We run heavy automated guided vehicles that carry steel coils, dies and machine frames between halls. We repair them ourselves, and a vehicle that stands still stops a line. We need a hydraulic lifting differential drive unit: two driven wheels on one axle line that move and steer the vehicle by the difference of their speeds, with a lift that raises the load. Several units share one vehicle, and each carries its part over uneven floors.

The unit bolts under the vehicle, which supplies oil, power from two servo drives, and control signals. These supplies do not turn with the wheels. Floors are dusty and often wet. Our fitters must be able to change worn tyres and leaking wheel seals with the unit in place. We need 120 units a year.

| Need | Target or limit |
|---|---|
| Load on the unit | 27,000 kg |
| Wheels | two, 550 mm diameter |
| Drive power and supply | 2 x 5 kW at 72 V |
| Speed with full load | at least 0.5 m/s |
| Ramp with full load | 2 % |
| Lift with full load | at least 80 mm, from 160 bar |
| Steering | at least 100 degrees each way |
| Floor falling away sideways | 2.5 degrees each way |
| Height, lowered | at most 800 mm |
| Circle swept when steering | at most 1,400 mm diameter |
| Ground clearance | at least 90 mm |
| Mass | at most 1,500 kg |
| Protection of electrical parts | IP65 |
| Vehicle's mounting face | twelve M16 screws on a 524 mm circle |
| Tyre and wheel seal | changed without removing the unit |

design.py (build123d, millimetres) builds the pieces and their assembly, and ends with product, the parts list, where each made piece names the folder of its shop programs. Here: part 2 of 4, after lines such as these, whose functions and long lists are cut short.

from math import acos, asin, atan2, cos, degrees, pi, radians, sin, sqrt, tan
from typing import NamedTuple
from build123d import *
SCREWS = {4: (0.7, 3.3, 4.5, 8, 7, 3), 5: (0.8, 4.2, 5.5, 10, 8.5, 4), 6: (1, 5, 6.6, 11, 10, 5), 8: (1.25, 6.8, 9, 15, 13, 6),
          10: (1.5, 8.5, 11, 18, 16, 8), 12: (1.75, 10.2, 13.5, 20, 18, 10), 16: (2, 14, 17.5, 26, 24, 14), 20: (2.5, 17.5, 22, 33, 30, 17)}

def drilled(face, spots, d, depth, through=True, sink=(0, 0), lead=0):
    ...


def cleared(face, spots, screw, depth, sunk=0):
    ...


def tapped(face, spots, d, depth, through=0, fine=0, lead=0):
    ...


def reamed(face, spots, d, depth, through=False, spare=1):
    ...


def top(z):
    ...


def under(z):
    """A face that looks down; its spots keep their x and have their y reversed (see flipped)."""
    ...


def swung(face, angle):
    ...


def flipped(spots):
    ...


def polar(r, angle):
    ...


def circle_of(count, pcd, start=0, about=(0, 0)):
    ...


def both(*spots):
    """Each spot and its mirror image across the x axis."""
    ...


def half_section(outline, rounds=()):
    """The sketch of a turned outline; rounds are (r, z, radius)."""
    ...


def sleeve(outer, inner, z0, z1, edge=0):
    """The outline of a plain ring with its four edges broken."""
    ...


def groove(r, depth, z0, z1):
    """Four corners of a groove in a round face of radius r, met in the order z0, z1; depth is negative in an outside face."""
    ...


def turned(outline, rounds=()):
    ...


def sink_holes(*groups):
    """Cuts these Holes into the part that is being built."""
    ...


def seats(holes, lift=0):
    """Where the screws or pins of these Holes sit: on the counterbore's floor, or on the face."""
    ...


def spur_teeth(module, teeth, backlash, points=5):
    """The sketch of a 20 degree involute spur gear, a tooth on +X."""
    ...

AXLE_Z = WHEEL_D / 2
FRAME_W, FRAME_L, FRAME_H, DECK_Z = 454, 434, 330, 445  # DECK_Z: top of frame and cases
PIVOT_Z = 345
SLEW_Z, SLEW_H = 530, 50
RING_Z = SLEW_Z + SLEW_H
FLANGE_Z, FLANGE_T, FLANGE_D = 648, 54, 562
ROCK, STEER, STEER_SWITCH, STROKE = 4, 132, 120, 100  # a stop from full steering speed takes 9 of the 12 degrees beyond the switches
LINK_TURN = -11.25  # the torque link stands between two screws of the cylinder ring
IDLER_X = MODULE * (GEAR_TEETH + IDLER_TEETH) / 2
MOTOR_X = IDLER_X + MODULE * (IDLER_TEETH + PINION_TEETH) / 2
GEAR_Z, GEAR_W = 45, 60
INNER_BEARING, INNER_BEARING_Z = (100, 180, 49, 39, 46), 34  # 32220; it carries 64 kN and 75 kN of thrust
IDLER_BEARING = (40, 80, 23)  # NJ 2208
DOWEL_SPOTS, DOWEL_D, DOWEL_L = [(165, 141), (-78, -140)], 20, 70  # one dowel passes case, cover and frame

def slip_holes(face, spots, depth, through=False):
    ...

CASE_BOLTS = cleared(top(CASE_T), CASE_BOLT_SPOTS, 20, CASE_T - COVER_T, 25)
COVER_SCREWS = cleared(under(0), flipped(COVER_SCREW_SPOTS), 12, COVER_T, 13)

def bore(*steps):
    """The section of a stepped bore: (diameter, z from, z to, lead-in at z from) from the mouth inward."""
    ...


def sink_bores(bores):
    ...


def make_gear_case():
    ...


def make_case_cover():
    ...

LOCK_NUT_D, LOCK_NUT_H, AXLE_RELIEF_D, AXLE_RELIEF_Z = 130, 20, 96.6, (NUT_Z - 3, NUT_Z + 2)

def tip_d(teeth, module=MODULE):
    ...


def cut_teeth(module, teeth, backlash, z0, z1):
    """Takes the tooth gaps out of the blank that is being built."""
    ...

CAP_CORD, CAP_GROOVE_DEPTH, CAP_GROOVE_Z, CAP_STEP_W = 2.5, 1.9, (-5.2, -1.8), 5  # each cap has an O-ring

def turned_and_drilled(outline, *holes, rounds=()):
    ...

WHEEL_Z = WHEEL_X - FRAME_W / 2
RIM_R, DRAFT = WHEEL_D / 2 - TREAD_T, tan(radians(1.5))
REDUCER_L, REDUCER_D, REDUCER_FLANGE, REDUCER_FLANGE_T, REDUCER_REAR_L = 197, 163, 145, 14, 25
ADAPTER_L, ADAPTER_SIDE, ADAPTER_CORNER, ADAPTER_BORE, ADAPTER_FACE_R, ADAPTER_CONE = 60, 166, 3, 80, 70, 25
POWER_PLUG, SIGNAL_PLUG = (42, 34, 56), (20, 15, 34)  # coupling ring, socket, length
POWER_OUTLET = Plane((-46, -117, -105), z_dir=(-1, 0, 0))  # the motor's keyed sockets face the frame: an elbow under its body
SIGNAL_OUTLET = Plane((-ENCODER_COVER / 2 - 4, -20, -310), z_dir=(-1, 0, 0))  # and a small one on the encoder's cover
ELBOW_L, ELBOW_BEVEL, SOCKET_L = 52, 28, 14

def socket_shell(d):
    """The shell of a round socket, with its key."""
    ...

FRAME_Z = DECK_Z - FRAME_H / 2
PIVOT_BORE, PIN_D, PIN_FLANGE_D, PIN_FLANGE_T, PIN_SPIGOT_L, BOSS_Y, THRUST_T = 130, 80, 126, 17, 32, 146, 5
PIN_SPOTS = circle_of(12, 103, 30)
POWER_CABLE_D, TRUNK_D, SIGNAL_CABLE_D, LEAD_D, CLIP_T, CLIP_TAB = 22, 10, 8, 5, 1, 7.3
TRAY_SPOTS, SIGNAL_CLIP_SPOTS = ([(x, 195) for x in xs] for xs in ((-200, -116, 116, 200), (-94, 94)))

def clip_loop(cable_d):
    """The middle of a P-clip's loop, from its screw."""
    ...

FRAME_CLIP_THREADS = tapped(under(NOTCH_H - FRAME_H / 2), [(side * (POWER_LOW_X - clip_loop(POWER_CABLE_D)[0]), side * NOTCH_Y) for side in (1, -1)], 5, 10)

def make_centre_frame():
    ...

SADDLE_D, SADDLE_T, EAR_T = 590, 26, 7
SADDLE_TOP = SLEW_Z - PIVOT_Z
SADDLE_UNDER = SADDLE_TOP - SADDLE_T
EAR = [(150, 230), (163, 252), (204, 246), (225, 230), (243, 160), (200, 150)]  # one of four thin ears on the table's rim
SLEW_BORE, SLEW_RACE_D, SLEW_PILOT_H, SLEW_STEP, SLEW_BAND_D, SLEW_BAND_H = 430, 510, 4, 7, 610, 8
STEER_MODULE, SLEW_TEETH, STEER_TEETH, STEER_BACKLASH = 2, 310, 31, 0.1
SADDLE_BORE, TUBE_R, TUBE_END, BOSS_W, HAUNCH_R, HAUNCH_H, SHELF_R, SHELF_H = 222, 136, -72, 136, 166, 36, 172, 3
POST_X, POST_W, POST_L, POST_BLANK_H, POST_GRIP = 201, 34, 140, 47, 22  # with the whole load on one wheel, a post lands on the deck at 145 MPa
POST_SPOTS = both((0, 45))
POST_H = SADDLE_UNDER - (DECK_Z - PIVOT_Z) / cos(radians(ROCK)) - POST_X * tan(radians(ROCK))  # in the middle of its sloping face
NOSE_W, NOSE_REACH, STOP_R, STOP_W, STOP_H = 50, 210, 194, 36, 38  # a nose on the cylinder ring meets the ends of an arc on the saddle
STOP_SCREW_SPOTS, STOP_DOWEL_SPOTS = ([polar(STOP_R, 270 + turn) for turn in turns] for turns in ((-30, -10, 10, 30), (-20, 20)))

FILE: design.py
CLIPS = [((184, 100), 180), ((-184, 100), 0), ((-41, 262), 180)]  # the cable clips' screws, and the way to their loops
SLEW_INNER_SPOTS, SLEW_OUTER_SPOTS = circle_of(16, 464), circle_of(16, 570)
ENCODER_Y = STEER_MODULE * (SLEW_TEETH + STEER_TEETH) / 2
ENCODER_TURN = 20 * 360 / SLEW_TEETH  # twenty teeth off the rear, out of the cable loop's way
BRACKET_SPOTS = [(-20, 272), (20, 272)]

TUBE_ROOT_R = TUBE_R + (SADDLE_UNDER - HAUNCH_H - TUBE_END) * DRAFT
SADDLE_TUBE = [(TUBE_R, TUBE_END), (TUBE_ROOT_R, SADDLE_UNDER - HAUNCH_H), (HAUNCH_R, SADDLE_UNDER - SHELF_H)]
SADDLE_ROUNDS = [(*SADDLE_TUBE[1], 25), (*SADDLE_TUBE[2], 8)]
SADDLE = [(SADDLE_BORE / 2, TUBE_END), *SADDLE_TUBE, (SHELF_R, SADDLE_UNDER - SHELF_H), (SHELF_R, SADDLE_UNDER), (SADDLE_D / 2, SADDLE_UNDER), (SADDLE_D / 2, SADDLE_TOP), (SLEW_BORE / 2 - 0.1, SADDLE_TOP),
          (SLEW_BORE / 2 - 0.1, SADDLE_TOP + SLEW_PILOT_H, 1), (SADDLE_BORE / 2, SADDLE_TOP + SLEW_PILOT_H)]
BOSS_FACES = [Plane((0, side * BOSS_Y, 0), x_dir=(-side, 0, 0), z_dir=(0, side, 0)) for side in (1, -1)]
BOSS_TOP = 70  # how far the machined face of a boss reaches above the pivot axis
SADDLE_PIN_BORE = [(PIN_D, 0, -50, 1)]
SADDLE_PIN_THREADS = [tapped(face, PIN_SPOTS, 10, 22) for face in BOSS_FACES]
SADDLE_SCREWS = cleared(under(SADDLE_UNDER), SLEW_INNER_SPOTS, 12, SADDLE_T)
SADDLE_DECK = top(SADDLE_TOP + SLEW_PILOT_H)
SADDLE_POST_THREADS = tapped(under(SADDLE_UNDER), [(side * POST_X, y) for side in (1, -1) for x, y in POST_SPOTS], 10, SADDLE_T + SLEW_PILOT_H, SADDLE_T + SLEW_PILOT_H)
SADDLE_STOP_THREADS = tapped(SADDLE_DECK, STOP_SCREW_SPOTS, 12, SADDLE_T + SLEW_PILOT_H, SADDLE_T + SLEW_PILOT_H)
SADDLE_STOP_DOWELS = reamed(SADDLE_DECK, STOP_DOWEL_SPOTS, DOWEL_D, SADDLE_T + SLEW_PILOT_H, True)
SWITCH_TURN = STEER_SWITCH + degrees(asin(NOSE_W / 2 / STOP_R))  # the nose's flank trips a limit switch
SWITCH_SPOTS = [polar(STOP_R, 90 + turn) for turn in (0, SWITCH_TURN, -SWITCH_TURN)]  # home and the two limits
SWITCH_L, SWITCH_PROUD = 45, 4  # set so that the nose passes 2 above them
SADDLE_SWITCHES = tapped(SADDLE_DECK, SWITCH_SPOTS, 12, SADDLE_T + SLEW_PILOT_H, SADDLE_T + SLEW_PILOT_H, 1)
SADDLE_BRACKET_THREADS = tapped(swung(under(SADDLE_UNDER), ENCODER_TURN), flipped(BRACKET_SPOTS), 8, SADDLE_T, SADDLE_T)
SADDLE_CLIP_THREADS = tapped(under(SADDLE_UNDER), flipped([at for at, turn in CLIPS]), 5, 12)
SADDLE_HOLES = [*SADDLE_PIN_THREADS, SADDLE_SCREWS, SADDLE_POST_THREADS, SADDLE_STOP_THREADS, SADDLE_STOP_DOWELS, SADDLE_SWITCHES, SADDLE_BRACKET_THREADS, SADDLE_CLIP_THREADS]


def saddle_outline():
    """The round table with its four ears."""
    with BuildSketch() as outline:
        Circle(SADDLE_D / 2)
        for sx, sy in both((1, 1), (-1, 1)):
            Polygon(*[(sx * x, sy * y) for x, y in EAR][::-sx * sy], align=None)
        offset(amount=10)
        offset(amount=-10)
    return outline.sketch


def saddle_bosses():
    """The two pads for the pivot pins, as cast: they run up into the table with draft."""
    with BuildPart() as bosses:
        with BuildSketch(top(TUBE_END)):
            RectangleRounded(BOSS_W, 2 * (BOSS_Y + 2), 6)
        extrude(amount=SADDLE_UNDER - TUBE_END, taper=-1)
    return bosses.part


def make_saddle():
    with BuildPart() as saddle:
        revolve(half_section(SADDLE, SADDLE_ROUNDS), Axis.Z)
        extrude(saddle_outline().moved(Pos(0, 0, SADDLE_TOP - EAR_T)), EAR_T, dir=(0, 0, 1))
        add(saddle_bosses())
        with BuildSketch(top(TUBE_END)):
            Circle(SADDLE_BORE / 2)
        extrude(amount=SADDLE_TOP - TUBE_END, mode=Mode.SUBTRACT)
        with BuildSketch(*BOSS_FACES):
            with Locations((0, BOSS_TOP)):
                Rectangle(2 * BOSS_W, 2 * BOSS_W, align=(Align.CENTER, Align.MAX))
        extrude(amount=10, mode=Mode.SUBTRACT)
        cutter = turned(bore(*SADDLE_PIN_BORE))
        with Locations(*BOSS_FACES):
            add(cutter, mode=Mode.SUBTRACT)
        sink_holes(*SADDLE_HOLES)
    return saddle.part


POST_SCREWS = cleared(top(POST_BLANK_H), POST_SPOTS, 10, POST_BLANK_H, POST_BLANK_H - POST_GRIP)
STOP_SCREWS = cleared(top(STOP_H), STOP_SCREW_SPOTS, 12, STOP_H, 13)
STOP_DOWELS = slip_holes(top(STOP_H), STOP_DOWEL_SPOTS, STOP_H, True)


def make_stop_post():
    """A bar under the saddle's table (Z downward, X outward); its face lands flat on the frame's deck."""
    with BuildPart() as post:
        Box(POST_W, POST_L, POST_BLANK_H, align=(Align.CENTER, Align.CENTER, Align.MIN))
        sink_holes(POST_SCREWS)
        split(bisect_by=Plane(Pos(0, 0, POST_H) * Rot(0, ROCK, 0)), keep=Keep.BOTTOM)
    return post.part


def steering_stop_outline():
    """An arc about the steering axis; each end lies flat against the nose at the end of the range."""
    with BuildSketch() as outline:
        Circle(STOP_R + STOP_W / 2)
        Circle(STOP_R - STOP_W / 2, mode=Mode.SUBTRACT)
        for side in (1, -1):
            with Locations(Rot(0, 0, side * STEER) * Pos(side * (STOP_R - NOSE_W / 2), 0)):
                Rectangle(2 * STOP_R, 4 * STOP_R, mode=Mode.SUBTRACT)
        with Locations((0, STOP_R)):
            Rectangle(4 * STOP_R, 2 * STOP_R, mode=Mode.SUBTRACT)
    return outline.sketch


def make_steering_stop():
    with BuildPart() as stop:
        extrude(steering_stop_outline(), STOP_H)
        sink_holes(STOP_SCREWS, STOP_DOWELS)
    return stop.part


SLEW_INNER_THREADS, SLEW_OUTER_THREADS = tapped(under(0), SLEW_INNER_SPOTS, 12, 26), tapped(top(SLEW_H), SLEW_OUTER_SPOTS, 12, 26)


def make_slewing_inner_ring():
    with BuildPart() as ring:
        revolve(half_section(sleeve(SLEW_RACE_D - 4, SLEW_BORE, 0, SLEW_H - SLEW_STEP, 1)), Axis.Z)
        with Locations((0, 0, SLEW_H / 2)):
            Torus(SLEW_RACE_D / 2 - 1, 10)  # the row of balls
        sink_holes(SLEW_INNER_THREADS)
    return ring.part


def make_slewing_outer_ring():
    with BuildPart() as ring:
        revolve(half_section(sleeve(SLEW_BAND_D, SLEW_RACE_D, SLEW_STEP, SLEW_H, 1)), Axis.Z)
        with Locations((0, 0, SLEW_H / 2)):
            Torus(SLEW_RACE_D / 2 - 1, 10.05, mode=Mode.SUBTRACT)
        sink_holes(SLEW_OUTER_THREADS)
        with BuildSketch(top(SLEW_STEP)):
            add(spur_teeth(STEER_MODULE, SLEW_TEETH, STEER_BACKLASH, 2))
            Circle(SLEW_BAND_D / 2 - 3, mode=Mode.SUBTRACT)
        extrude(amount=SLEW_H - SLEW_STEP - SLEW_BAND_H)
    return ring.part


# Steering encoder on a stepped bracket under the saddle's rear edge (origin: the underside of its foot)
SHEET_T, BEND_R = 4.76, 5
BRACKET_W, BRACKET_FOOT_Y, BRACKET_RISER_Y, BRACKET_END_Y, BRACKET_RISE, BRACKET_SLOT = 70, 256, 301, 410, 30, 4
GUARD_RISER_Y, GUARD_L, GUARD_RISE, GUARD_SPOTS = 28, 95, 30, [(-20, 10), (20, 10)]  # a second step, from the bracket's end back over the pinion, keeps the cable loop out of the teeth
ENCODER_L, ENCODER_OUTLET = 42, (44, 0, -30)
ENCODER_SPOTS, ENCODER_PILOT_D = circle_of(3, 48, 90), 36  # 58 mm clamping flange: 36 pilot, three M4 on a 48 circle, 10 shaft
ENCODER_Z = PIVOT_Z + SADDLE_UNDER - SHEET_T + BRACKET_RISE
BRACKET_SCREWS = cleared(under(0), flipped(BRACKET_SPOTS), 8, SHEET_T)
BRACKET_ENCODER_SCREWS = cleared(top(BRACKET_RISE + SHEET_T), [(x, ENCODER_Y + y) for x, y in ENCODER_SPOTS], 4, SHEET_T)
ENCODER_PILOT_HOLE = drilled(BRACKET_ENCODER_SCREWS.face, [(0, ENCODER_Y)], ENCODER_PILOT_D + 0.4, SHEET_T)
BRACKET_GUARD_THREADS = tapped(BRACKET_ENCODER_SCREWS.face, [(x, BRACKET_END_Y - y) for x, y in GUARD_SPOTS], 5, SHEET_T, SHEET_T)
GUARD_SCREWS = cleared(top(SHEET_T), GUARD_SPOTS, 5, SHEET_T)
ENCODER_THREADS = tapped(top(0), ENCODER_SPOTS, 4, 9)
STEER_PINION_Z, STEER_HUB_D, STEER_HUB_H, STEER_PINION_H = 11, 30, 11, 22
STEER_PINION = [(5, 0, 0.5), (STEER_HUB_D / 2, 0, 0.5), (STEER_HUB_D / 2, STEER_HUB_H), (tip_d(STEER_TEETH, STEER_MODULE) / 2, STEER_HUB_H, 0.5),
                (tip_d(STEER_TEETH, STEER_MODULE) / 2, STEER_PINION_H, 0.5), (5, STEER_PINION_H, 0.5)]
STEER_SET_SCREW = tapped(Plane((STEER_HUB_D / 2, 0, STEER_HUB_H / 2), z_dir=(1, 0, 0)), [(0, 0)], 5, 11, 11)


def folded_section(corners, bends):
    """The section of bent sheet in the YZ plane; bends are the (inner, outer) corners that get their radii."""
    with BuildSketch(Plane.YZ) as section:
        Polygon(*corners, align=None)
        for inner, outer in bends:
            fillet(section.vertices().sort_by_distance(corners[outer])[0], BEND_R + SHEET_T)
            fillet(section.vertices().sort_by_distance(corners[inner])[0], BEND_R)
    return section.sketch


def step_section(foot_y, riser_y, end_y, rise):
    corners = [(foot_y, 0), (riser_y + SHEET_T, 0), (riser_y + SHEET_T, rise), (end_y, rise), (end_y, rise + SHEET_T), (riser_y, rise + SHEET_T), (riser_y, SHEET_T), (foot_y, SHEET_T)]
    return folded_section(corners, [(6, 1), (2, 5)])


def make_encoder_bracket():
    with BuildPart() as bracket:
        extrude(step_section(BRACKET_FOOT_Y, BRACKET_RISER_Y, BRACKET_END_Y, BRACKET_RISE), BRACKET_W / 2, both=True)
        with BuildSketch():
            with Locations(*BRACKET_SPOTS):
                SlotCenterToCenter(BRACKET_SLOT, BRACKET_SCREWS.d, rotation=90)  # slots set the backlash
        extrude(amount=SHEET_T, mode=Mode.SUBTRACT)
        sink_holes(BRACKET_ENCODER_SCREWS, ENCODER_PILOT_HOLE, BRACKET_GUARD_THREADS)
    return bracket.part


def make_pinion_guard():
    with BuildPart() as guard:
        extrude(step_section(0, GUARD_RISER_Y, GUARD_L, GUARD_RISE), BRACKET_W / 2, both=True)
        sink_holes(GUARD_SCREWS)
    return guard.part


def make_steering_pinion():
    with BuildPart() as gear:
        revolve(half_section(STEER_PINION), Axis.Z)
        cut_teeth(STEER_MODULE, STEER_TEETH, STEER_BACKLASH, STEER_HUB_H, STEER_PINION_H)
        sink_holes(STEER_SET_SCREW)
    return gear.part


def make_encoder_body():
    with BuildPart() as encoder:
        revolve(half_section([(5.02, 10), (ENCODER_PILOT_D / 2, 10, 0.5), (ENCODER_PILOT_D / 2, 0), (29, 0, 0.5), (29, -ENCODER_L, 2), (0, -ENCODER_L), (0, -22), (12, -22), (12, -12), (5.02, -12)]), Axis.Z)
        with BuildSketch(Plane(ENCODER_OUTLET, z_dir=(1, 0, 0))):
            Circle(7)
        extrude(amount=-18)
        sink_holes(ENCODER_THREADS)
    return encoder.part


def make_encoder_shaft():
    with BuildPart() as shaft:
        revolve(half_section([(0, 30), (4.99, 30, 0.5), (4.99, -12.1), (11, -12.1), (11, -21.9), (0, -21.9)]), Axis.Z)
        with Locations((4, 0, 12)):
            Box(2, 10, 20, align=(Align.MIN, Align.CENTER, Align.MIN), mode=Mode.SUBTRACT)  # flat for the set screw
    return shaft.part


# Both motors' feeds and the signal trunk cross the rocking, steering and lift joints side by side, in a loop that rolls round the rear of the slewing bearing at half the steering angle.
# Its lower run lies on a tray and on the right gear case; its upper run passes under the torque link to the top flange. Angles count from the rear, anticlockwise
LOOP_RADII, TRUNK_R, LOOP_START, LOOP_BEND, LOOP_END, LOOP_TOP_Z = (347, 370), 329, 14, -60, -2, 598  # LOOP_TOP_Z: the loop's upper face
# In the loop each feed is eight thin continuous-flex leads in three nested rows: two single cores for each phase, and inside them the earth core and the lead for brake and thermistor
PHASE_D, AUX_D = 7.5, 6.5
ROW_DEPTHS = [PHASE_D / 2, PHASE_D / 2 + PHASE_D * cos(radians(30))]  # from the loop's outer face to the middle of each row
ROW_DEPTHS += [ROW_DEPTHS[1] + sqrt((PHASE_D + AUX_D) ** 2 - PHASE_D ** 2) / 2]
FEED_LEADS = [(d, (first + k) * PHASE_D, depth) for (d, count, first), depth in zip([(PHASE_D, 3, -0.75), (PHASE_D, 3, -1.25), (AUX_D, 2, -0.75)], ROW_DEPTHS) for k in range(count)]  # diameter, outward, depth
FEED_W, FEED_H, FEED_MIDDLE = 3.5 * PHASE_D, ROW_DEPTHS[2] + AUX_D / 2, 8  # FEED_MIDDLE: the depth that lies on the axis of an outlet
TRAY_W, TRAY_FRONT_Y, TRAY_REAR_Y, TRAY_FENCE_H = 440, 180, 400, 40  # the tray's origin is on the deck, on the steering axis
RISER_XS, RISER_Y, SIGNAL_CLIP_TURN = (-137, -163), 110, 35  # both power cables rise inside the frame and pass over its rear wall
TRAY_CLIPS = list(zip(SIGNAL_CLIP_SPOTS, (-SIGNAL_CLIP_TURN, 180 + SIGNAL_CLIP_TURN)))
SPLICE_BOX_AT, SPLICE_BOX_SIZE, SPLICE_BOX_SPOTS = (sum(RISER_XS) / 2, 238), (80, 68, 28), [(-33, 0), (33, 0)]  # the fixed power cables end here, and the loop's leads begin
# The clamp at the loop's fixed end is a bridge that is screwed down over trunk and feeds (origin: on the tray under the trunk, X outward)
CLAMP_H, CLAMP_T, CLAMP_LEG, CLAMP_PLAY, CLAMP_SQUEEZE, CLAMP_CORNER_R, CLAMP_STEP_R, CLAMP_GRIP = 28, 16, 14, 0.2, 0.5, 3.5, 1.5, 19
CLAMP_INNER_X, CLAMP_STEP_X, CLAMP_OUTER_X = -TRUNK_D / 2 - CLAMP_PLAY, LOOP_RADII[0] - TRUNK_R - FEED_W / 2 - CLAMP_PLAY, LOOP_RADII[1] - TRUNK_R + FEED_W / 2 + CLAMP_PLAY
CLAMP_SCREWS = cleared(top(CLAMP_H), [(CLAMP_INNER_X - CLAMP_LEG / 2, 0), (CLAMP_OUTER_X + CLAMP_LEG / 2, 0)], 5, CLAMP_H, CLAMP_H - CLAMP_GRIP)
SENSOR_BOX_AT, SENSOR_BOX_SIZE, SENSOR_BOX_SPOTS = (10, 272), (116, 44, 28), [(-48, 12), (48, 12)]
ROCK_SENSOR_AT, ROCK_SENSOR_SIZE, ROCK_SENSOR_SPOTS = (120, 245), (40, 40, 42), [(-14, -14), (14, 14)]  # it reads its gap to the saddle's table, 12 +- 8.5
TRAY_SCREWS = cleared(top(SHEET_T), TRAY_SPOTS, 8, SHEET_T)
TRAY_PORT = drilled(top(SHEET_T), [(0, MOTOR_X)], 26, SHEET_T)  # over the plug of the rear motor's adapter
TRAY_BOXES = [(SENSOR_BOX_AT, SENSOR_BOX_SPOTS), (ROCK_SENSOR_AT, ROCK_SENSOR_SPOTS), (SPLICE_BOX_AT, SPLICE_BOX_SPOTS)]
TRAY_THREADS = tapped(top(SHEET_T), [*SIGNAL_CLIP_SPOTS, *[(x0 + x, y0 + y) for (x0, y0), spots in TRAY_BOXES for x, y in spots], *[polar(TRUNK_R + x, 90 + LOOP_START) for x, y in CLAMP_SCREWS.spots]],
                      5, SHEET_T, SHEET_T)

# The socket panel reaches out from under the top flange (origin: the flange's underside, Z downward, -Y outward)
PANEL_TURN, PANEL_W, PANEL_ROOT_R, PANEL_END_R, PANEL_CORNER_R, PANEL_CLIP_R = 40, 48, 196, 393, 5, 286
SOCKET_RADII, SOCKET_BODY_L, SOCKET_GLAND_L, SOCKET_SPOTS = (327, 371), 48, 22, both((16, 16), (-16, 16))
PANEL_SCREWS = cleared(top(SHEET_T), [(0, -208), (0, -238)], 8, SHEET_T)
PANEL_SOCKET_THREADS = tapped(top(SHEET_T), [(x, y - r) for r in SOCKET_RADII for x, y in SOCKET_SPOTS], 4, SHEET_T, SHEET_T)
PANEL_CLIP_THREAD = tapped(top(SHEET_T), [(0, -PANEL_CLIP_R - clip_loop(TRUNK_D)[0])], 5, SHEET_T, SHEET_T)


def make_loom_tray():
    corners = [(TRAY_FRONT_Y, 0), (TRAY_REAR_Y, 0), (TRAY_REAR_Y, TRAY_FENCE_H), (TRAY_REAR_Y - SHEET_T, TRAY_FENCE_H), (TRAY_REAR_Y - SHEET_T, SHEET_T), (TRAY_FRONT_Y, SHEET_T)]
    with BuildPart() as tray:
        extrude(folded_section(corners, [(4, 1)]), TRAY_W / 2, both=True)
        sink_holes(TRAY_SCREWS, TRAY_PORT, TRAY_THREADS)
    return tray.part


def loop_clamp_outline():
    """The bridge: a low opening for the trunk, and a higher one for both feeds."""
    with BuildSketch(Plane.XZ) as outline:
        with Locations((CLAMP_INNER_X - CLAMP_LEG, 0)):
            Rectangle(CLAMP_OUTER_X - CLAMP_INNER_X + 2 * CLAMP_LEG, CLAMP_H, align=Align.MIN)
        for x, height in ((CLAMP_INNER_X, TRUNK_D), (CLAMP_STEP_X, FEED_H)):
            with Locations((x, 0)):
                RectangleRounded(CLAMP_OUTER_X - x, 2 * (height - CLAMP_SQUEEZE), CLAMP_CORNER_R, align=(Align.MIN, Align.CENTER), mode=Mode.SUBTRACT)
        fillet(outline.vertices().sort_by_distance((CLAMP_STEP_X, TRUNK_D - CLAMP_SQUEEZE))[0], CLAMP_STEP_R)
    return outline.sketch


def make_loop_clamp():
    with BuildPart() as clamp:
        extrude(loop_clamp_outline(), CLAMP_T / 2, both=True)
        sink_holes(CLAMP_SCREWS)
    return clamp.part


def make_socket_panel():
    with BuildPart() as panel:
        with BuildSketch():
            with Locations((0, -PANEL_ROOT_R)):
                RectangleRounded(PANEL_W, PANEL_END_R - PANEL_ROOT_R, PANEL_CORNER_R, align=(Align.CENTER, Align.MAX))
        extrude(amount=SHEET_T)
        sink_holes(PANEL_SCREWS, PANEL_SOCKET_THREADS, PANEL_CLIP_THREAD)
    return panel.part


# ---------------------------------------------------------------- lift (Y towards the torque link)

RING_D, RING_T = 606, 40
CYLINDER_BORE, ROD_D, BARREL_D, COLLAR_D, COLLAR_T, GLAND_T, BARREL_L = 160, 140, 208, 276, 22, 30, 333
HUB_D, HUB_H, NOSE_ROOT_R = 330, 40, 10
COLLAR_Z = RING_T - GLAND_T - COLLAR_T
GLAND_SPOTS, BASE_SPOTS = circle_of(12, 248, 15), circle_of(12, 184)
HEAD_SPOTS = circle_of(18, 170, 120)[:16]  # none where the oil galleries pass
TONGUE_W, LUG_W, LUG_T, EYE_W, FORK_W, FORK_DEPTH, LUG_FORK_DEPTH, LUG_CORNER_R, LINK_EDGE_R = 80, 110, 30, 66.7, 70, 28, 22, 6.5, 12
LINK_L, LINK_PIN_Y, LINK_PIN_D = 168, 385, 20
TONGUE_PLAY = 0.04  # the tongues are fitted: their seats' walls, not the screws, carry the steering stop's 7.5 kN m
UPPER_TONGUE_Y, UPPER_LUG_SUNK, UPPER_SCREW_SPOTS = 224, 2, [(x, y) for x in (-25, 25) for y in (240, 268)]
LOWER_TONGUE_Y, LOWER_LUG_SUNK, LOWER_SCREW_SPOTS = 170, 20, [(x, y) for x in (-25, 25) for y in (264, 290)]

RING_SCREWS = drilled(top(RING_T), circle_of(16, 570, -LINK_TURN), 14.5, RING_T, sink=(22, 13))
RING_GLAND_SCREWS = cleared(under(-HUB_H), GLAND_SPOTS, 12, HUB_H + COLLAR_Z, 13)
RING_LUG_THREADS = tapped(top(RING_T - LOWER_LUG_SUNK), LOWER_SCREW_SPOTS, 10, RING_T - LOWER_LUG_SUNK, RING_T - LOWER_LUG_SUNK)
RING_BORE = [(COLLAR_D + 0.6, RING_T, COLLAR_Z, 1), (BARREL_D + 0.1, COLLAR_Z, -HUB_H, 1)]
RING = [(0, -SLEW_PILOT_H), (SLEW_RACE_D / 2 - 0.1, -SLEW_PILOT_H, 1), (SLEW_RACE_D / 2 - 0.1, 0), (RING_D / 2, 0, 1), (RING_D / 2, RING_T, 2), (0, RING_T)]

def hub_outline():
    """The hub round the barrel, with the nose that works the steering switches and meets the stop."""
    with BuildSketch() as outline:
        Circle(HUB_D / 2)
        Rectangle(NOSE_W, NOSE_REACH, rotation=-LINK_TURN, align=(Align.CENTER, Align.MIN))
        fillet([corner for corner in outline.vertices() if corner.Y > NOSE_W and Vector(corner).length < HUB_D / 2 + 1], NOSE_ROOT_R)
    return outline.sketch


def tongue_seat(start):
    with BuildSketch() as seat:
        with Locations((0, start - 0.2)):
            RectangleRounded(TONGUE_W + TONGUE_PLAY, LINK_PIN_Y - start, LUG_CORNER_R, align=(Align.CENTER, Align.MIN))
    return seat.sketch


def make_cylinder_ring():
    with BuildPart() as ring:
        revolve(half_section(RING), Axis.Z)
        extrude(hub_outline(), HUB_H, dir=(0, 0, -1))
        sink_bores([((0, 0), RING_BORE)])
        extrude(tongue_seat(LOWER_TONGUE_Y).moved(Pos(0, 0, RING_T)), -LOWER_LUG_SUNK, mode=Mode.SUBTRACT)
        sink_holes(RING_SCREWS, RING_GLAND_SCREWS, RING_LUG_THREADS)
    return ring.part


# Cylinder, 160 H8 bore and 140 f7 rod
O_RING, O_DEPTH, O_WIDTH, BAND_T = 3.55, 2.8, 4.8, 1.5
BACKUP_T = 1.4  # ISO 3601-2 grooves: an ISO 3601-4 back-up ring lies behind each O-ring, and on both sides of the piston's
SPIGOT_R = CYLINDER_BORE / 2 - 0.04
BARREL = [(CYLINDER_BORE / 2 + 1.5, -BARREL_L), (BARREL_D / 2, -BARREL_L, 1), (BARREL_D / 2, 0), (COLLAR_D / 2, 0, 0.5), (COLLAR_D / 2, COLLAR_T, 0.5), (CYLINDER_BORE / 2 + 1.5, COLLAR_T),
          (CYLINDER_BORE / 2, COLLAR_T - 5), (CYLINDER_BORE / 2, 5 - BARREL_L)]
BARREL_HOLES = cleared(top(COLLAR_T), GLAND_SPOTS, 12, COLLAR_T)
BARREL_THREADS = tapped(under(-BARREL_L), BASE_SPOTS, 12, 26)
BASE_T, BASE_SPIGOT_L, BASE_SEAL_Z, BASE_RIM_R = 25, 22, 11, 75  # the piston rests on a narrow rim, so that oil gets under it
BASE_GROOVE_Z = (BASE_SEAL_Z - BACKUP_T, BASE_SEAL_Z + O_WIDTH)
BASE = [(0, -BASE_T), (BARREL_D / 2 - 1, -BASE_T, 1), (BARREL_D / 2 - 1, 0, 0.5), (SPIGOT_R, 0), *groove(SPIGOT_R, -O_DEPTH, *BASE_GROOVE_Z), (SPIGOT_R, BASE_SPIGOT_L, 1),
        (BASE_RIM_R, BASE_SPIGOT_L), (BASE_RIM_R, BASE_SPIGOT_L - 3), (0, BASE_SPIGOT_L - 3)]
BASE_SCREWS = cleared(under(-BASE_T), BASE_SPOTS, 12, BASE_T)
GLAND_L, GLAND_BORE_R, GLAND_SEAL_Z, WIPER_Z, ROD_SEAL_Z, ROD_BAND_Z = 60, ROD_D / 2 + 0.3, -22, (22, 27), (7, 18), (-46, -14)
GLAND_GROOVE_Z = (GLAND_SEAL_Z, GLAND_SEAL_Z + O_WIDTH + BACKUP_T)
GLAND = [(GLAND_BORE_R + 3, -GLAND_L), (SPIGOT_R, -GLAND_L, 1), *groove(SPIGOT_R, -O_DEPTH, *GLAND_GROOVE_Z), (SPIGOT_R, 0), (COLLAR_D / 2, 0, 0.5), (COLLAR_D / 2, GLAND_T, 1),
         (GLAND_BORE_R, GLAND_T, 0.5), *groove(GLAND_BORE_R, 3.7, *WIPER_Z[::-1]), *groove(GLAND_BORE_R, 4.7, *ROD_SEAL_Z[::-1]), *groove(GLAND_BORE_R, BAND_T - 0.3, *ROD_BAND_Z[::-1]),
         (GLAND_BORE_R, 9 - GLAND_L, 1), (GLAND_BORE_R + 3, 9 - GLAND_L)]
GLAND_THREADS = tapped(top(GLAND_T), GLAND_SPOTS, 12, GLAND_T, GLAND_T)
HEAD_D, HEAD_T, HEAD_SUNK, HEAD_FILLET = 200, 17, 4, 3
BARREL_Z = RING_Z + COLLAR_Z
GLAND_Z = BARREL_Z + COLLAR_T
PISTON_Z = GLAND_Z - GLAND_L - STROKE
PISTON_L = PISTON_Z - (BARREL_Z - BARREL_L + BASE_SPIGOT_L)
ROD_Z = FLANGE_Z + HEAD_SUNK
ROD_L = ROD_Z - PISTON_Z
STUB_D, STUB_L, STUB_SEAL_Z, STUB_THREAD, STUB_RELIEF_W, STUB_END = 110, 44, 14, (100, 3), 6, 84  # M100 x 3
STUB_GROOVE_Z = (-ROD_L - STUB_SEAL_Z - O_WIDTH - BACKUP_T, -ROD_L - STUB_SEAL_Z + BACKUP_T)
ROD = [(0, -ROD_L - STUB_END), (STUB_THREAD[0] / 2, -ROD_L - STUB_END, 2), *groove(STUB_THREAD[0] / 2, -2.3, -ROD_L - STUB_L - STUB_RELIEF_W, -ROD_L - STUB_L)[:3], (STUB_D / 2 - 0.03, -ROD_L - STUB_L, 1),
       *groove(STUB_D / 2 - 0.03, -O_DEPTH, *STUB_GROOVE_Z), (STUB_D / 2 - 0.03, -ROD_L), (ROD_D / 2 - 1, -ROD_L), (ROD_D / 2 - 0.03, 3 - ROD_L),
       (ROD_D / 2 - 0.03, -HEAD_T), (HEAD_D / 2 - 0.05, -HEAD_T, 0.5), (HEAD_D / 2 - 0.05, 0, 1), (0, 0)]
ROD_ROUNDS = [(*ROD[-4], HEAD_FILLET)]
RAISE_SPOT, LOWER_SPOT, OIL_WAY_D, PORT_SEAT = (-18, 20), (18, 20), 19, (28, 1.9)  # oil runs down the rod: under the piston to raise, above it to lower
VALVE_TURN, CROSS_HOLE_Z = 30, 6 - ROD_L
ROD_OIL_WAYS = [drilled(top(0), [RAISE_SPOT], OIL_WAY_D, ROD_L + STUB_END, sink=PORT_SEAT), drilled(top(0), [LOWER_SPOT], OIL_WAY_D, ROD_L, False, PORT_SEAT)]
ROD_CROSS_HOLE = drilled(Plane(Vector(*LOWER_SPOT).normalized() * ROD_D / 2 + Vector(0, 0, CROSS_HOLE_Z + 2), z_dir=(*LOWER_SPOT, 0)), [(0, 0)], 8, ROD_D / 2 - Vector(*LOWER_SPOT).length)
ROD_SCREWS = cleared(under(-HEAD_T), flipped(HEAD_SPOTS), 12, HEAD_T)
PISTON_R, PISTON_SEAL_Z, PISTON_BANDS_Z, PISTON_SKIRT_D = CYLINDER_BORE / 2 - 0.3, (-19, -10), [(-56, -24), (-163, -131)], 124
PISTON = [(PISTON_SKIRT_D / 2, -PISTON_L, 1), (PISTON_R, -PISTON_L, 1), *groove(PISTON_R, 0.3 - BAND_T, *PISTON_BANDS_Z[1]), *groove(PISTON_R, -7.2, *PISTON_SEAL_Z), *groove(PISTON_R, 0.3 - BAND_T, *PISTON_BANDS_Z[0]),
          (PISTON_R, 0, 1), (STUB_D / 2 + 1, 0), (STUB_D / 2, -3), (STUB_D / 2, -STUB_L - 2), (STUB_THREAD[0] / 2, -STUB_L - 2), (STUB_THREAD[0] / 2, -STUB_END - 2), (PISTON_SKIRT_D / 2, -STUB_END - 2)]
PISTON_LOCK = tapped(Plane((CYLINDER_BORE / 2 - BAND_T, 0, -34), z_dir=(1, 0, 0)), [(0, 0)], 10, 24, 24)  # a set screw under the upper guide strip; both its ends lie below the seals
PISTON_SKIRT_HOLES = [drilled(Plane((0, side * PISTON_R, -110), z_dir=(0, side, 0)), [(0, 0)], 10, 19) for side in (1, -1)]  # for the pin spanner, and oil to the skirt's outside


def make_barrel():
    return turned_and_drilled(BARREL, BARREL_HOLES, BARREL_THREADS)


def make_barrel_base():
    return turned_and_drilled(BASE, BASE_SCREWS)


def make_gland():
    return turned_and_drilled(GLAND, GLAND_THREADS)


def make_rod():
    return turned_and_drilled(ROD, *ROD_OIL_WAYS, ROD_CROSS_HOLE, ROD_SCREWS, rounds=ROD_ROUNDS)


def make_piston():
    return turned_and_drilled(PISTON, PISTON_LOCK, *PISTON_SKIRT_HOLES)


# Top flange: the vehicle's face has twelve M16 on a 524 circle
FLANGE = [(0, HEAD_SUNK), (HEAD_D / 2, HEAD_SUNK), (HEAD_D / 2, 0, 1), (FLANGE_D / 2, 0, 1), (FLANGE_D / 2, FLANGE_T, 2), (0, FLANGE_T)]
FLANGE_THREADS = tapped(top(FLANGE_T), circle_of(12, 524, 15), 16, 36, FLANGE_T, lead=1)
UPPER_SEAT_Z = FLANGE_T - UPPER_LUG_SUNK - LUG_T
FLANGE_LUG_THREADS = tapped(top(UPPER_SEAT_Z), UPPER_SCREW_SPOTS, 10, UPPER_SEAT_Z, UPPER_SEAT_Z)
VALVE_Y, VALVE_SIZE, VALVE_SEAT_W, VALVE_SEAT_H, GALLERY_Z, GALLERY_D = 268, (96, 37, 38), 100, 44, 22, 22  # the valve block lies on a flat in the rim
VALVE_FACE = swung(Plane((0, VALVE_Y, GALLERY_Z), x_dir=(-1, 0, 0), z_dir=(0, 1, 0)), VALVE_TURN)
VALVE_SPOTS = [(x, y) for x in (-40, 40) for y in (-12, 8)]
FLANGE_GALLERIES = drilled(VALVE_FACE, [(-x, 0) for x, y in (RAISE_SPOT, LOWER_SPOT)], GALLERY_D, VALVE_Y - RAISE_SPOT[1] + 6, False)
FLANGE_VALVE_THREADS = tapped(VALVE_FACE, VALVE_SPOTS, 8, 20)
HEAD_FACE = swung(under(HEAD_SUNK), VALVE_TURN)
FLANGE_HEAD_HOLES = [drilled(HEAD_FACE, flipped([RAISE_SPOT, LOWER_SPOT]), 12, GALLERY_Z - HEAD_SUNK, False), tapped(HEAD_FACE, flipped(HEAD_SPOTS), 12, 24)]
JUNCTION_TURN, JUNCTION_SIZE, JUNCTION_Y, JUNCTION_SPOTS = 71, (110, 44, 24), 222, [(-30, 12), (30, 12)]
FLANGE_JUNCTION_THREADS = tapped(swung(under(0), JUNCTION_TURN), [(x, y - JUNCTION_Y) for x, y in JUNCTION_SPOTS], 5, 12)
FLANGE_PANEL_THREADS = tapped(swung(under(0), PANEL_TURN), PANEL_SCREWS.spots, 8, 18)


def valve_seat():
    with BuildSketch(swung(top(0), VALVE_TURN)) as seat:
        with Locations((0, VALVE_Y)):
            RectangleRounded(VALVE_SEAT_W + 2 * 10, 60, 10, align=(Align.CENTER, Align.MIN))
    return seat.sketch


def make_top_flange():
    with BuildPart() as flange:
        revolve(half_section(FLANGE), Axis.Z)
        extrude(tongue_seat(UPPER_TONGUE_Y).moved(Pos(0, 0, UPPER_SEAT_Z)), FLANGE_T, mode=Mode.SUBTRACT)
        extrude(valve_seat(), VALVE_SEAT_H, mode=Mode.SUBTRACT)
        sink_holes(FLANGE_THREADS, FLANGE_LUG_THREADS, FLANGE_GALLERIES, FLANGE_VALVE_THREADS, *FLANGE_HEAD_HOLES, FLANGE_JUNCTION_THREADS, FLANGE_PANEL_THREADS)
    return flange.part


# ---------------------------------------------------------------- torque link (pins along X; each piece's origin is on a pin)

UPPER_PIN_Z = FLANGE_Z + UPPER_SEAT_Z + LUG_T / 2
LOWER_PIN_Z = RING_Z + RING_T - LOWER_LUG_SUNK + LUG_T / 2
LINK_SLOPE = degrees(asin((UPPER_PIN_Z - LOWER_PIN_Z) / 2 / LINK_L))
LINK_BUSH = (LINK_PIN_D, 23, 21.5, 30, 1.5)  # bore, outside, length, flange, its thickness
UPPER_SHOULDER_Y = FLANGE_D / 2 + 4 - LINK_PIN_Y
UPPER_LUG_SCREWS = cleared(top(LUG_T / 2), [(x, y - LINK_PIN_Y) for x, y in UPPER_SCREW_SPOTS], 10, LUG_T, 11)
LOWER_LUG_SCREWS = cleared(top(LUG_T / 2), [(x, y - LINK_PIN_Y) for x, y in LOWER_SCREW_SPOTS], 10, LUG_T, 11)
SENSOR_AT, SENSOR_SIZE = (18, 314 - LINK_PIN_Y), (60, 44, 30)  # the draw-wire stroke sensor hangs under the upper lug
SENSOR_SCREWS = cleared(top(LUG_T / 2), [(SENSOR_AT[0] + way * 23, SENSOR_AT[1]) for way in (-1, 1)], 5, LUG_T, 8)
WIRE_EYE_THREAD = tapped(top(LUG_T / 2), [SENSOR_AT], 5, 10)


def pin_face(x, y):
    return Plane((x, y, 0), x_dir=(0, 1, 0), z_dir=(x, 0, 0))


def fork_hole(y):
    """Reamed in line through both cheeks."""
    return reamed(pin_face(LUG_W / 2, y), [(0, 0)], LINK_PIN_D, LUG_W, True)


EYE_HOLE = reamed(pin_face(EYE_W / 2, 0), [(0, 0)], LINK_BUSH[1], EYE_W, True)
END = LUG_T / 2
LINK_RELIEF, LINK_RELIEF_Y = 11, 21  # the sides that face each other are relieved, so that the links fold flat
# Right halves of the outlines, from the middle of one end to the middle of the other; a third number rounds that corner
UPPER_LUG = [(TONGUE_W / 2, UPPER_TONGUE_Y - LINK_PIN_Y, LUG_CORNER_R), (TONGUE_W / 2, UPPER_SHOULDER_Y, LUG_CORNER_R), (LUG_W / 2, UPPER_SHOULDER_Y), (LUG_W / 2, END), (FORK_W / 2, END), (FORK_W / 2, -LUG_FORK_DEPTH, LUG_CORNER_R)]
LOWER_LUG = [(TONGUE_W / 2, LOWER_TONGUE_Y - LINK_PIN_Y, LUG_CORNER_R), (TONGUE_W / 2, -FORK_DEPTH - 12), (EYE_W / 2, -FORK_DEPTH, LUG_CORNER_R), (EYE_W / 2, END)]
LINK = [(EYE_W / 2, -END), (EYE_W / 2, FORK_DEPTH, LUG_CORNER_R), (LUG_W / 2, FORK_DEPTH + 12), (LUG_W / 2, LINK_L + END), (FORK_W / 2, LINK_L + END), (FORK_W / 2, LINK_L - FORK_DEPTH, LUG_CORNER_R)]


def mirrored_outline(half):
    corners = [*half, *[(-x, *rest) for x, *rest in half[::-1]]]
    with BuildSketch() as outline:
        Polygon(*[corner[:2] for corner in corners], align=None)
        for x, y, radius in (corner for corner in corners if len(corner) > 2):
            fillet(outline.vertices().sort_by_distance((x, y))[0], radius)
    return outline.sketch


def link_plate(half, ends, *holes):
    """A plate of that outline, rounded over at the ends that carry a pin."""
    with BuildPart() as plate:
        extrude(mirrored_outline(half), LUG_T / 2, both=True)
        fillet([edge for edge in plate.edges().filter_by(Axis.X) if any(abs(edge.center().Y - y) < 0.01 for y in ends)], LINK_EDGE_R)
        sink_holes(*holes)
    return plate.part


def make_upper_lug():
    return link_plate(UPPER_LUG, [END], UPPER_LUG_SCREWS, SENSOR_SCREWS, fork_hole(0))


def make_lower_lug():
    return link_plate(LOWER_LUG, [END], LOWER_LUG_SCREWS, WIRE_EYE_THREAD, EYE_HOLE)


def make_link():
    with BuildPart() as link:
        add(link_plate(LINK, [-END, LINK_L + END], EYE_HOLE, fork_hole(LINK_L)))
        with BuildSketch(top(-LUG_T / 2)):
            with Locations((0, LINK_L / 2)):
                Rectangle(LUG_W, LINK_L - 2 * LINK_RELIEF_Y)
        extrude(amount=LINK_RELIEF, mode=Mode.SUBTRACT)
    return link.part


LINK_PIN_HEAD_D, LINK_PIN_HEAD_H, LINK_PIN_R, LINK_PIN_L = 26, 5, LINK_PIN_D / 2 - 0.015, LUG_W + 5
CIRCLIP_GROOVE_D, CIRCLIP_T, CIRCLIP_Z = 19, 1.2, (-LUG_W - 1.6, -LUG_W - 0.3)  # DIN 471 20 x 1.2
LINK_PIN = [(0, -LINK_PIN_L), (LINK_PIN_R, -LINK_PIN_L, 1), *groove(LINK_PIN_R, CIRCLIP_GROOVE_D / 2 - LINK_PIN_R, *CIRCLIP_Z), (LINK_PIN_R, 0),
            (LINK_PIN_HEAD_D / 2, 0), (LINK_PIN_HEAD_D / 2, LINK_PIN_HEAD_H, 1), (0, LINK_PIN_HEAD_H)]
LINK_PIN_CENTRE = drilled(top(LINK_PIN_HEAD_H), [(0, 0)], 10, 2, False)


def make_link_pin():
    return turned_and_drilled(LINK_PIN, LINK_PIN_CENTRE)


# ---------------------------------------------------------------- bought parts, modelled to their outside sizes

def hex_socket(key, z, depth):
    with BuildSketch(top(z)) as socket:
        RegularPolygon(key / 2, 6, major_radius=False)
    extrude(socket.sketch, -depth, mode=Mode.SUBTRACT)


def make_cap_screw(d, length):
    head, key = SCREWS[d][4:]
    with BuildPart() as screw:
        revolve(half_section([(0, -length), (d / 2, -length, 0.6), (d / 2, 0), (head / 2, 0), (head / 2, d, d / 10), (0, d)]), Axis.Z)
        hex_socket(key, d, 0.55 * d)
    return screw.part


def make_socket_part(outline, key, z, depth):
    with BuildPart() as part:
        revolve(half_section(outline), Axis.Z)
        hex_socket(key, z, depth)
    return part.part


def make_plug(d, length, key):
    return make_socket_part([(0, -length), (d / 2, -length, 0.6), (d / 2, 0), (0, 0)], key, 0, length / 2)


def make_hexagon_part(across_flats, height, outline=None, bore_d=0):
    """A nut, or a fitting with a hexagon that stands on z = 0."""
    with BuildPart() as part:
        with BuildSketch():
            RegularPolygon(across_flats / 2, 6, major_radius=False)
            if bore_d:
                Circle(bore_d / 2, mode=Mode.SUBTRACT)
        extrude(amount=height)
        if outline:
            revolve(half_section(outline), Axis.Z)
    return part.part


SOCKET_SCREWS = cleared(top(POWER_PLUG[0]), SOCKET_SPOTS, 4, POWER_PLUG[0], 6.5)


def make_power_socket():
    """A closed housing: a barrier gland, in which the feed's eight leads are potted, at one end, and the keyed socket for the vehicle's plug at the other."""
    side, shell_d, _ = POWER_PLUG
    with BuildPart() as socket:
        Box(SOCKET_BODY_L, side, side, align=(Align.CENTER, Align.CENTER, Align.MIN))
        for way, end in ((1, make_hexagon_part(36, 10, [(0, 0), (17, 0), (17, SOCKET_GLAND_L, 2), (0, SOCKET_GLAND_L)])), (-1, socket_shell(shell_d))):
            with Locations(Plane((way * SOCKET_BODY_L / 2, 0, side / 2), z_dir=(way, 0, 0))):
                add(end)
        sink_holes(SOCKET_SCREWS)
    return socket.part


def make_cable_plug(ring_d, shell_d, length):
    """A coupling ring, a sealed body and a gland."""
    return turned([(shell_d / 2, 2, 0.5), (ring_d / 2, 2, 1), (ring_d / 2, length * 0.45, 1), (shell_d / 2, length * 0.45), (shell_d / 2, length * 0.8), (shell_d * 0.4, length * 0.85), (shell_d * 0.4, length), (0, length),
                   (0, SOCKET_L), (shell_d / 2, SOCKET_L)])


def make_grease_nipple():
    """DIN 71412 C: its head stands at a right angle, along +Y."""
    with BuildPart() as nipple:
        add(make_hexagon_part(9, 14, [(0, -5.5), (4, -5.5, 0.5), (4, 0), (0, 0)]))
        with Locations(Plane((0, 4, 10), z_dir=(0, 1, 0))):
            add(turned([(0, 0), (2.5, 0), (2.5, 4), (3.2, 6), (2, 9), (0, 9)]))
    return nipple.part


def make_key(width, height, length):
    with BuildPart() as key:
        with BuildSketch():
            SlotOverall(length, width)
        extrude(amount=height)
    return key.part


def cup_race(bore_d, outside, cup_width, z):
    """The radius of a cup's raceway, z from its thick end."""
    return outside / 2 - (outside - bore_d) / 2 * (0.4 - 0.28 * z / cup_width)


def make_taper_cup(bore_d, outside, width, cup_width, cone_width):
    """The outer ring; z = 0 is the face that bears on the housing's shoulder."""
    return turned([(cup_race(bore_d, outside, cup_width, 0), 0), (outside / 2, 0, 2.5), (outside / 2, cup_width, 0.5), (cup_race(bore_d, outside, cup_width, cup_width), cup_width)])


def make_taper_cone(bore_d, outside, width, cup_width, cone_width):
    """The inner ring with its rollers and cage as one cone."""
    front, small_rib, large_rib = width - cone_width, bore_d / 2 + (outside - bore_d) / 10, bore_d / 2 + (outside - bore_d) / 4.2
    rollers = [(cup_race(bore_d, outside, cup_width, z) - 0.05, z) for z in (front + 2, cup_width)]
    return turned([(bore_d / 2, front, 1), (small_rib, front), (small_rib, front + 2), *rollers, (rollers[1][0] - 5, width - 3), (large_rib, width - 3), (large_rib, width), (bore_d / 2, width, 3)])


def make_outer_ring(bore_d, outside, width):
    race = (outside - (outside - bore_d) / 4) / 2
    return turned([(outside / 2, 0, 1), (outside / 2, width, 1), (race - 1, width), *groove(race - 1, 2, width - 4, 4), (race - 1, 0)])


def make_inner_ring(bore_d, outside, width):
    """With its rolling elements as one band."""
    race, rib = (outside - (outside - bore_d) / 4) / 2, bore_d / 2 + (outside - bore_d) / 7
    return turned([(bore_d / 2, 0, 1), (rib, 0), *groove(rib, race + 0.97 - rib, 4.03, width - 4.03), (rib, width), (bore_d / 2, width, 1)])


def make_lock_nut():
    with BuildPart() as nut:
        revolve(half_section([(INNER_BEARING[0] / 2, 0), (LOCK_NUT_D / 2 - 5, 0), (LOCK_NUT_D / 2, 3), (LOCK_NUT_D / 2, LOCK_NUT_H, 1), (INNER_BEARING[0] / 2, LOCK_NUT_H)]), Axis.Z)
        with PolarLocations(LOCK_NUT_D / 2, 4):
            Box(8, 10, 2 * LOCK_NUT_H, mode=Mode.SUBTRACT)
    return nut.part


def make_o_ring(bore_d, cord):
    with BuildPart() as ring:
        Torus((bore_d + cord) / 2, cord / 2)
    return ring.part


def make_backup_ring(bore_d):
    return turned(sleeve(bore_d, bore_d - 2 * O_DEPTH, 0, BACKUP_T))


def make_lip_seal(shaft, outside, width):
    """A U section, open towards z = 0; the lip is drawn a little into its shaft."""
    inner, outer = shaft / 2, outside / 2
    wall = (outer - inner) / 3
    return turned([(inner - 0.5, 0), (inner + wall, 0), (inner + wall, width * 0.6), (outer - wall, width * 0.6), (outer - wall, 0), (outer, 0), (outer, width), (inner + 0.3, width), (inner - 0.5, width * 0.3)])


def make_guide_band(outer, inner, width):
    """A split ring that is sprung into its groove."""
    with BuildPart() as band:
        revolve(half_section(sleeve(outer, inner, 0.05, width - 0.05)), Axis.Z, 359)
    return band.part


def make_dowel(length):
    return turned([(0, 0), (DOWEL_D / 2, 0, 2), (DOWEL_D / 2, length, 2), (0, length)])


def make_circlip():
    with BuildPart() as clip:
        revolve(half_section(sleeve(25, CIRCLIP_GROOVE_D, 0, CIRCLIP_T)), Axis.Z, 345)
    return clip.part


def make_cable_clip(cable_d):
    reach, _, r = clip_loop(cable_d)
    with BuildPart() as clip:
        with BuildSketch(Plane.XZ):
            with Locations((-6, 0)):
                Rectangle(reach + 6, CLIP_T, align=Align.MIN)
            with Locations((reach, r)):
                Circle(r)
                Circle(r - CLIP_T, mode=Mode.SUBTRACT)
        extrude(amount=5, both=True)
        sink_holes(cleared(top(CLIP_T), [(0, 0)], 5, CLIP_T))
    return clip.part


VALVE_HOLES = cleared(top(VALVE_SIZE[2]), VALVE_SPOTS, 8, VALVE_SIZE[2], 9)
VALVE_PORTS, SUSPENSION_PORT = [(22, -8), (-22, -8)], (0, 6)  # G3/8 to raise and to lower, from the vehicle's pump unit; G1/4 to its accumulator and equalising line
SOLENOID, TRANSDUCER, VALVE_AXIS = (30, 40), (19, 14), (-3, 23)  # diameter and length of each; both lie on one line


def make_holding_valve():
    """A manifold with a counterbalance valve in the raising line; the lowering line runs straight through. On the cylinder's side of that valve are a pressure transducer
    and a solenoid seat valve, which opens the suspension port. No spool is drawn."""
    with BuildPart() as valve:
        with Locations((0, 16 - VALVE_SIZE[1] / 2)):
            Box(*VALVE_SIZE, align=(Align.CENTER, Align.CENTER, Align.MIN))
        for side, (d, length) in ((1, SOLENOID), (-1, TRANSDUCER)):
            with BuildSketch(Plane((side * VALVE_SIZE[0] / 2, *VALVE_AXIS), z_dir=(side, 0, 0))):
                Circle(d / 2)
            extrude(amount=length)
        sink_holes(VALVE_HOLES, drilled(top(VALVE_SIZE[2]), VALVE_PORTS, 16.7, 14, False), drilled(top(VALVE_SIZE[2]), [SUSPENSION_PORT], 13.2, 14, False),
                   drilled(under(0), FLANGE_GALLERIES.spots, 10, 8, False, PORT_SEAT))
        for (x, y), (_, port_y) in zip(FLANGE_GALLERIES.spots, VALVE_PORTS):
            with Locations((x, port_y / 2, 16)):
                Box(8, 8 - port_y, 20, mode=Mode.SUBTRACT)
        with Locations((-RAISE_SPOT[0] / 2, SUSPENSION_PORT[1] / 2, 20)):
            Box(8 - RAISE_SPOT[0], 8 + SUSPENSION_PORT[1], 12, mode=Mode.SUBTRACT)
    return valve.part


SENSOR_THREADS = tapped(top(0), [(-23, 0), (23, 0)], 5, 10)
JUNCTION_SCREWS, SENSOR_BOX_SCREWS, ROCK_SENSOR_SCREWS, SPLICE_BOX_SCREWS = (cleared(top(size[2]), spots, 5, size[2], size[2] - grip) for size, spots, grip in (
    (JUNCTION_SIZE, JUNCTION_SPOTS, 16), (SENSOR_BOX_SIZE, SENSOR_BOX_SPOTS, 19), (ROCK_SENSOR_SIZE, ROCK_SENSOR_SPOTS, 19), (SPLICE_BOX_SIZE, SPLICE_BOX_SPOTS, 19)))
# Plugs and glands on the boxes: the way that each faces, its place along that side, its diameter and its length
SENSOR_BOX_PLUGS = [*[((0, -1), x, 14, 22) for x in range(-45, 46, 18)], ((1, 0), 14, 14, 22), ((-1, 0), -10, 18, 14)]
JUNCTION_PLUGS = [((0, -1), 42, 18, 12), ((0, -1), 18, 14, 12), ((1, 0), -8, 12, 12), ((1, 0), 8, 12, 12)]
ROCK_SENSOR_PLUG = ((0, 1), 0, 10, 4)
SPLICE_BOX_ENTRIES = [((0, -1), x - SPLICE_BOX_AT[0], 25, 6) for x in RISER_XS]
JUNCTION_SOCKETS = [(-12, 16), (-40, 12)]  # place and size of the vehicle's two sockets


def box_side(size, way, place):
    """A point half way up one side of a box, looking outward."""
    return Plane((way[0] * size[0] / 2 or place, way[1] * size[1] / 2 or place, size[2] / 2), z_dir=(*way, 0))


def make_sealed_box(size, screws, plugs=(), sockets=()):
    with BuildPart() as box:
        with BuildSketch():
            RectangleRounded(*size[:2], 3)
        extrude(amount=size[2])
        for way, place, d, length in plugs:
            with Locations(box_side(size, way, place)):
                Cylinder(d / 2, length, align=(Align.CENTER, Align.CENTER, Align.MIN))
        for place, d in sockets:
            with Locations(box_side(size, (0, -1), place)):
                add(socket_shell(d))
        sink_holes(screws)
    return box.part


def make_stroke_sensor():
    with BuildPart() as sensor:
        with BuildSketch():
            RectangleRounded(*SENSOR_SIZE[:2], 4)
        extrude(amount=-SENSOR_SIZE[2])
        sink_holes(SENSOR_THREADS)
    return sensor.part


# ---------------------------------------------------------------- assembly

if __name__ == "__main__":
    def up(z):
        return Pos(0, 0, z)

    FLIP = Rot(180, 0, 0)
    SIDES = [Rot(0, 0, turn) * Plane((FRAME_W / 2, 0, AXLE_Z), x_dir=(0, 1, 0), z_dir=(1, 0, 0)).location for turn in (0, 180)]  # right (rear motor), left (front motor)
    IDLERS = [side * Pos(IDLER_X, 0) for side in SIDES]
    REDUCERS = [side * Pos(MOTOR_X, 0) for side in SIDES]
    ADAPTERS = [at * up(-REDUCER_L) for at in REDUCERS]
    MOTORS = [at * up(-ADAPTER_L) for at in ADAPTERS]
    WHEELS = [side * up(WHEEL_Z) for side in SIDES]
    AXLE_CAPS = [side * FLIP for side in SIDES]
    AT_FRAME, AT_SADDLE = up(FRAME_Z), up(PIVOT_Z)
    PIVOTS = [AT_SADDLE * face.location for face in BOSS_FACES]
    POSTS = [AT_SADDLE * Rot(0, 0, turn) * Pos(POST_X, 0, SADDLE_UNDER) * FLIP for turn in (0, 180)]
    AT_TRAY = up(DECK_Z)
    AT_SENSOR_BOX, AT_ROCK_SENSOR, AT_SPLICE_BOX = (AT_TRAY * Pos(*at, SHEET_T) for at, spots in TRAY_BOXES)
    AT_CLAMP = AT_TRAY * Rot(0, 0, 90 + LOOP_START) * Pos(TRUNK_R, 0, SHEET_T)
    AT_BRACKET, AT_ENCODER = (Rot(0, 0, ENCODER_TURN) * at for at in (up(PIVOT_Z + SADDLE_UNDER - SHEET_T), Pos(0, ENCODER_Y, ENCODER_Z)))
    AT_GUARD = AT_BRACKET * Pos(0, BRACKET_END_Y, BRACKET_RISE + SHEET_T) * Rot(0, 0, 180)
    STEER_PHASE = Rot(0, 0, -90)  # a tooth of the pinion stands in a gap of the ring
    AT_STEER_PINION = AT_ENCODER * up(STEER_PINION_Z) * STEER_PHASE
    LIFT = Rot(0, 0, LINK_TURN)
    AT_RING, AT_BARREL, AT_GLAND, AT_FLANGE, AT_PISTON = (LIFT * up(z) for z in (RING_Z, BARREL_Z, GLAND_Z, FLANGE_Z, PISTON_Z))
    AT_BASE, AT_ROD = AT_BARREL * up(-BARREL_L), LIFT * Rot(0, 0, VALVE_TURN) * up(ROD_Z)
    AT_VALVE = AT_FLANGE * VALVE_FACE.location
    AT_JUNCTION = AT_FLANGE * Rot(0, 0, JUNCTION_TURN) * Pos(0, JUNCTION_Y) * FLIP
    AT_PANEL = AT_FLANGE * Rot(0, 0, PANEL_TURN) * FLIP
    SOCKETS = [AT_PANEL * Pos(0, -r, SHEET_T) for r in SOCKET_RADII]
    AT_UPPER_LUG, AT_LOWER_LUG = (LIFT * Pos(0, LINK_PIN_Y, z) for z in (UPPER_PIN_Z, LOWER_PIN_Z))
    AT_UPPER_LINK = AT_UPPER_LUG * Rot(-LINK_SLOPE, 0, 0)
    AT_LOWER_LINK = AT_UPPER_LINK * Pos(0, LINK_L) * Rot(180 + 2 * LINK_SLOPE, 0, 0)
    EYES = [AT_UPPER_LINK, AT_LOWER_LINK, AT_LOWER_LUG]
    AT_SENSOR = AT_UPPER_LUG * Pos(*SENSOR_AT, -LUG_T / 2)
    LINK_PINS = [eye * pin_face(LUG_W / 2, 0).location for eye in EYES]
    AT_STOP = up(SLEW_Z + SLEW_PILOT_H)
    AT_CLIPS = [Pos(*at, PIVOT_Z + SADDLE_UNDER) * Rot(0, 0, turn) * FLIP for at, turn in CLIPS]
    POWER_CLIPS = [AT_FRAME * seat * Rot(0, 0, turn) for seat, turn in zip(seats(FRAME_CLIP_THREADS), (0, 180))]  # front notch, rear notch
    TRUNK_CLIPS = [AT_PANEL * seats(PANEL_CLIP_THREAD)[0] * Rot(0, 0, 90)]
    SIGNAL_CLIPS = [AT_TRAY * Pos(*at, SHEET_T) * Rot(0, 0, turn) for at, turn in TRAY_CLIPS]

    POWER_PLUGS, SIGNAL_PLUGS = ([at * outlet.location for at in MOTORS] for outlet in (POWER_OUTLET, SIGNAL_OUTLET))
    CAP_O_RING, FACE_O_RING = up(sum(CAP_GROOVE_Z) / 2), up(CAP_GROOVE_DEPTH / 2)

    def screws(length, holes, places):
        screw = make_cap_screw(max(d for d in SCREWS if d < holes.d), length)
        return [place * seat * screw for place in places for seat in seats(holes)]

    def copies(piece, places, shift=Location()):
        return [place * shift * piece for place in places]

    key_seat = lambda floor, z: Plane((floor, 0, z), x_dir=(0, 0, 1), z_dir=(1, 0, 0)).location
    idler_bearings = [at * up(z) for at in IDLERS for z in (GEAR_Z, GEAR_Z + GEAR_W - IDLER_BEARING[2])]
    cylinder_o_ring = make_o_ring(154, O_RING)

    assembly = Compound(children=[
        AT_FRAME * make_centre_frame(),  # Centre frame-1
        *copies(make_gear_case(), SIDES),  # Gear case
        *copies(make_case_cover(), SIDES),  # Case cover
        *screws(160, CASE_BOLTS, SIDES),  # Case bolt
        *screws(30, COVER_SCREWS, SIDES),  # Cover screw
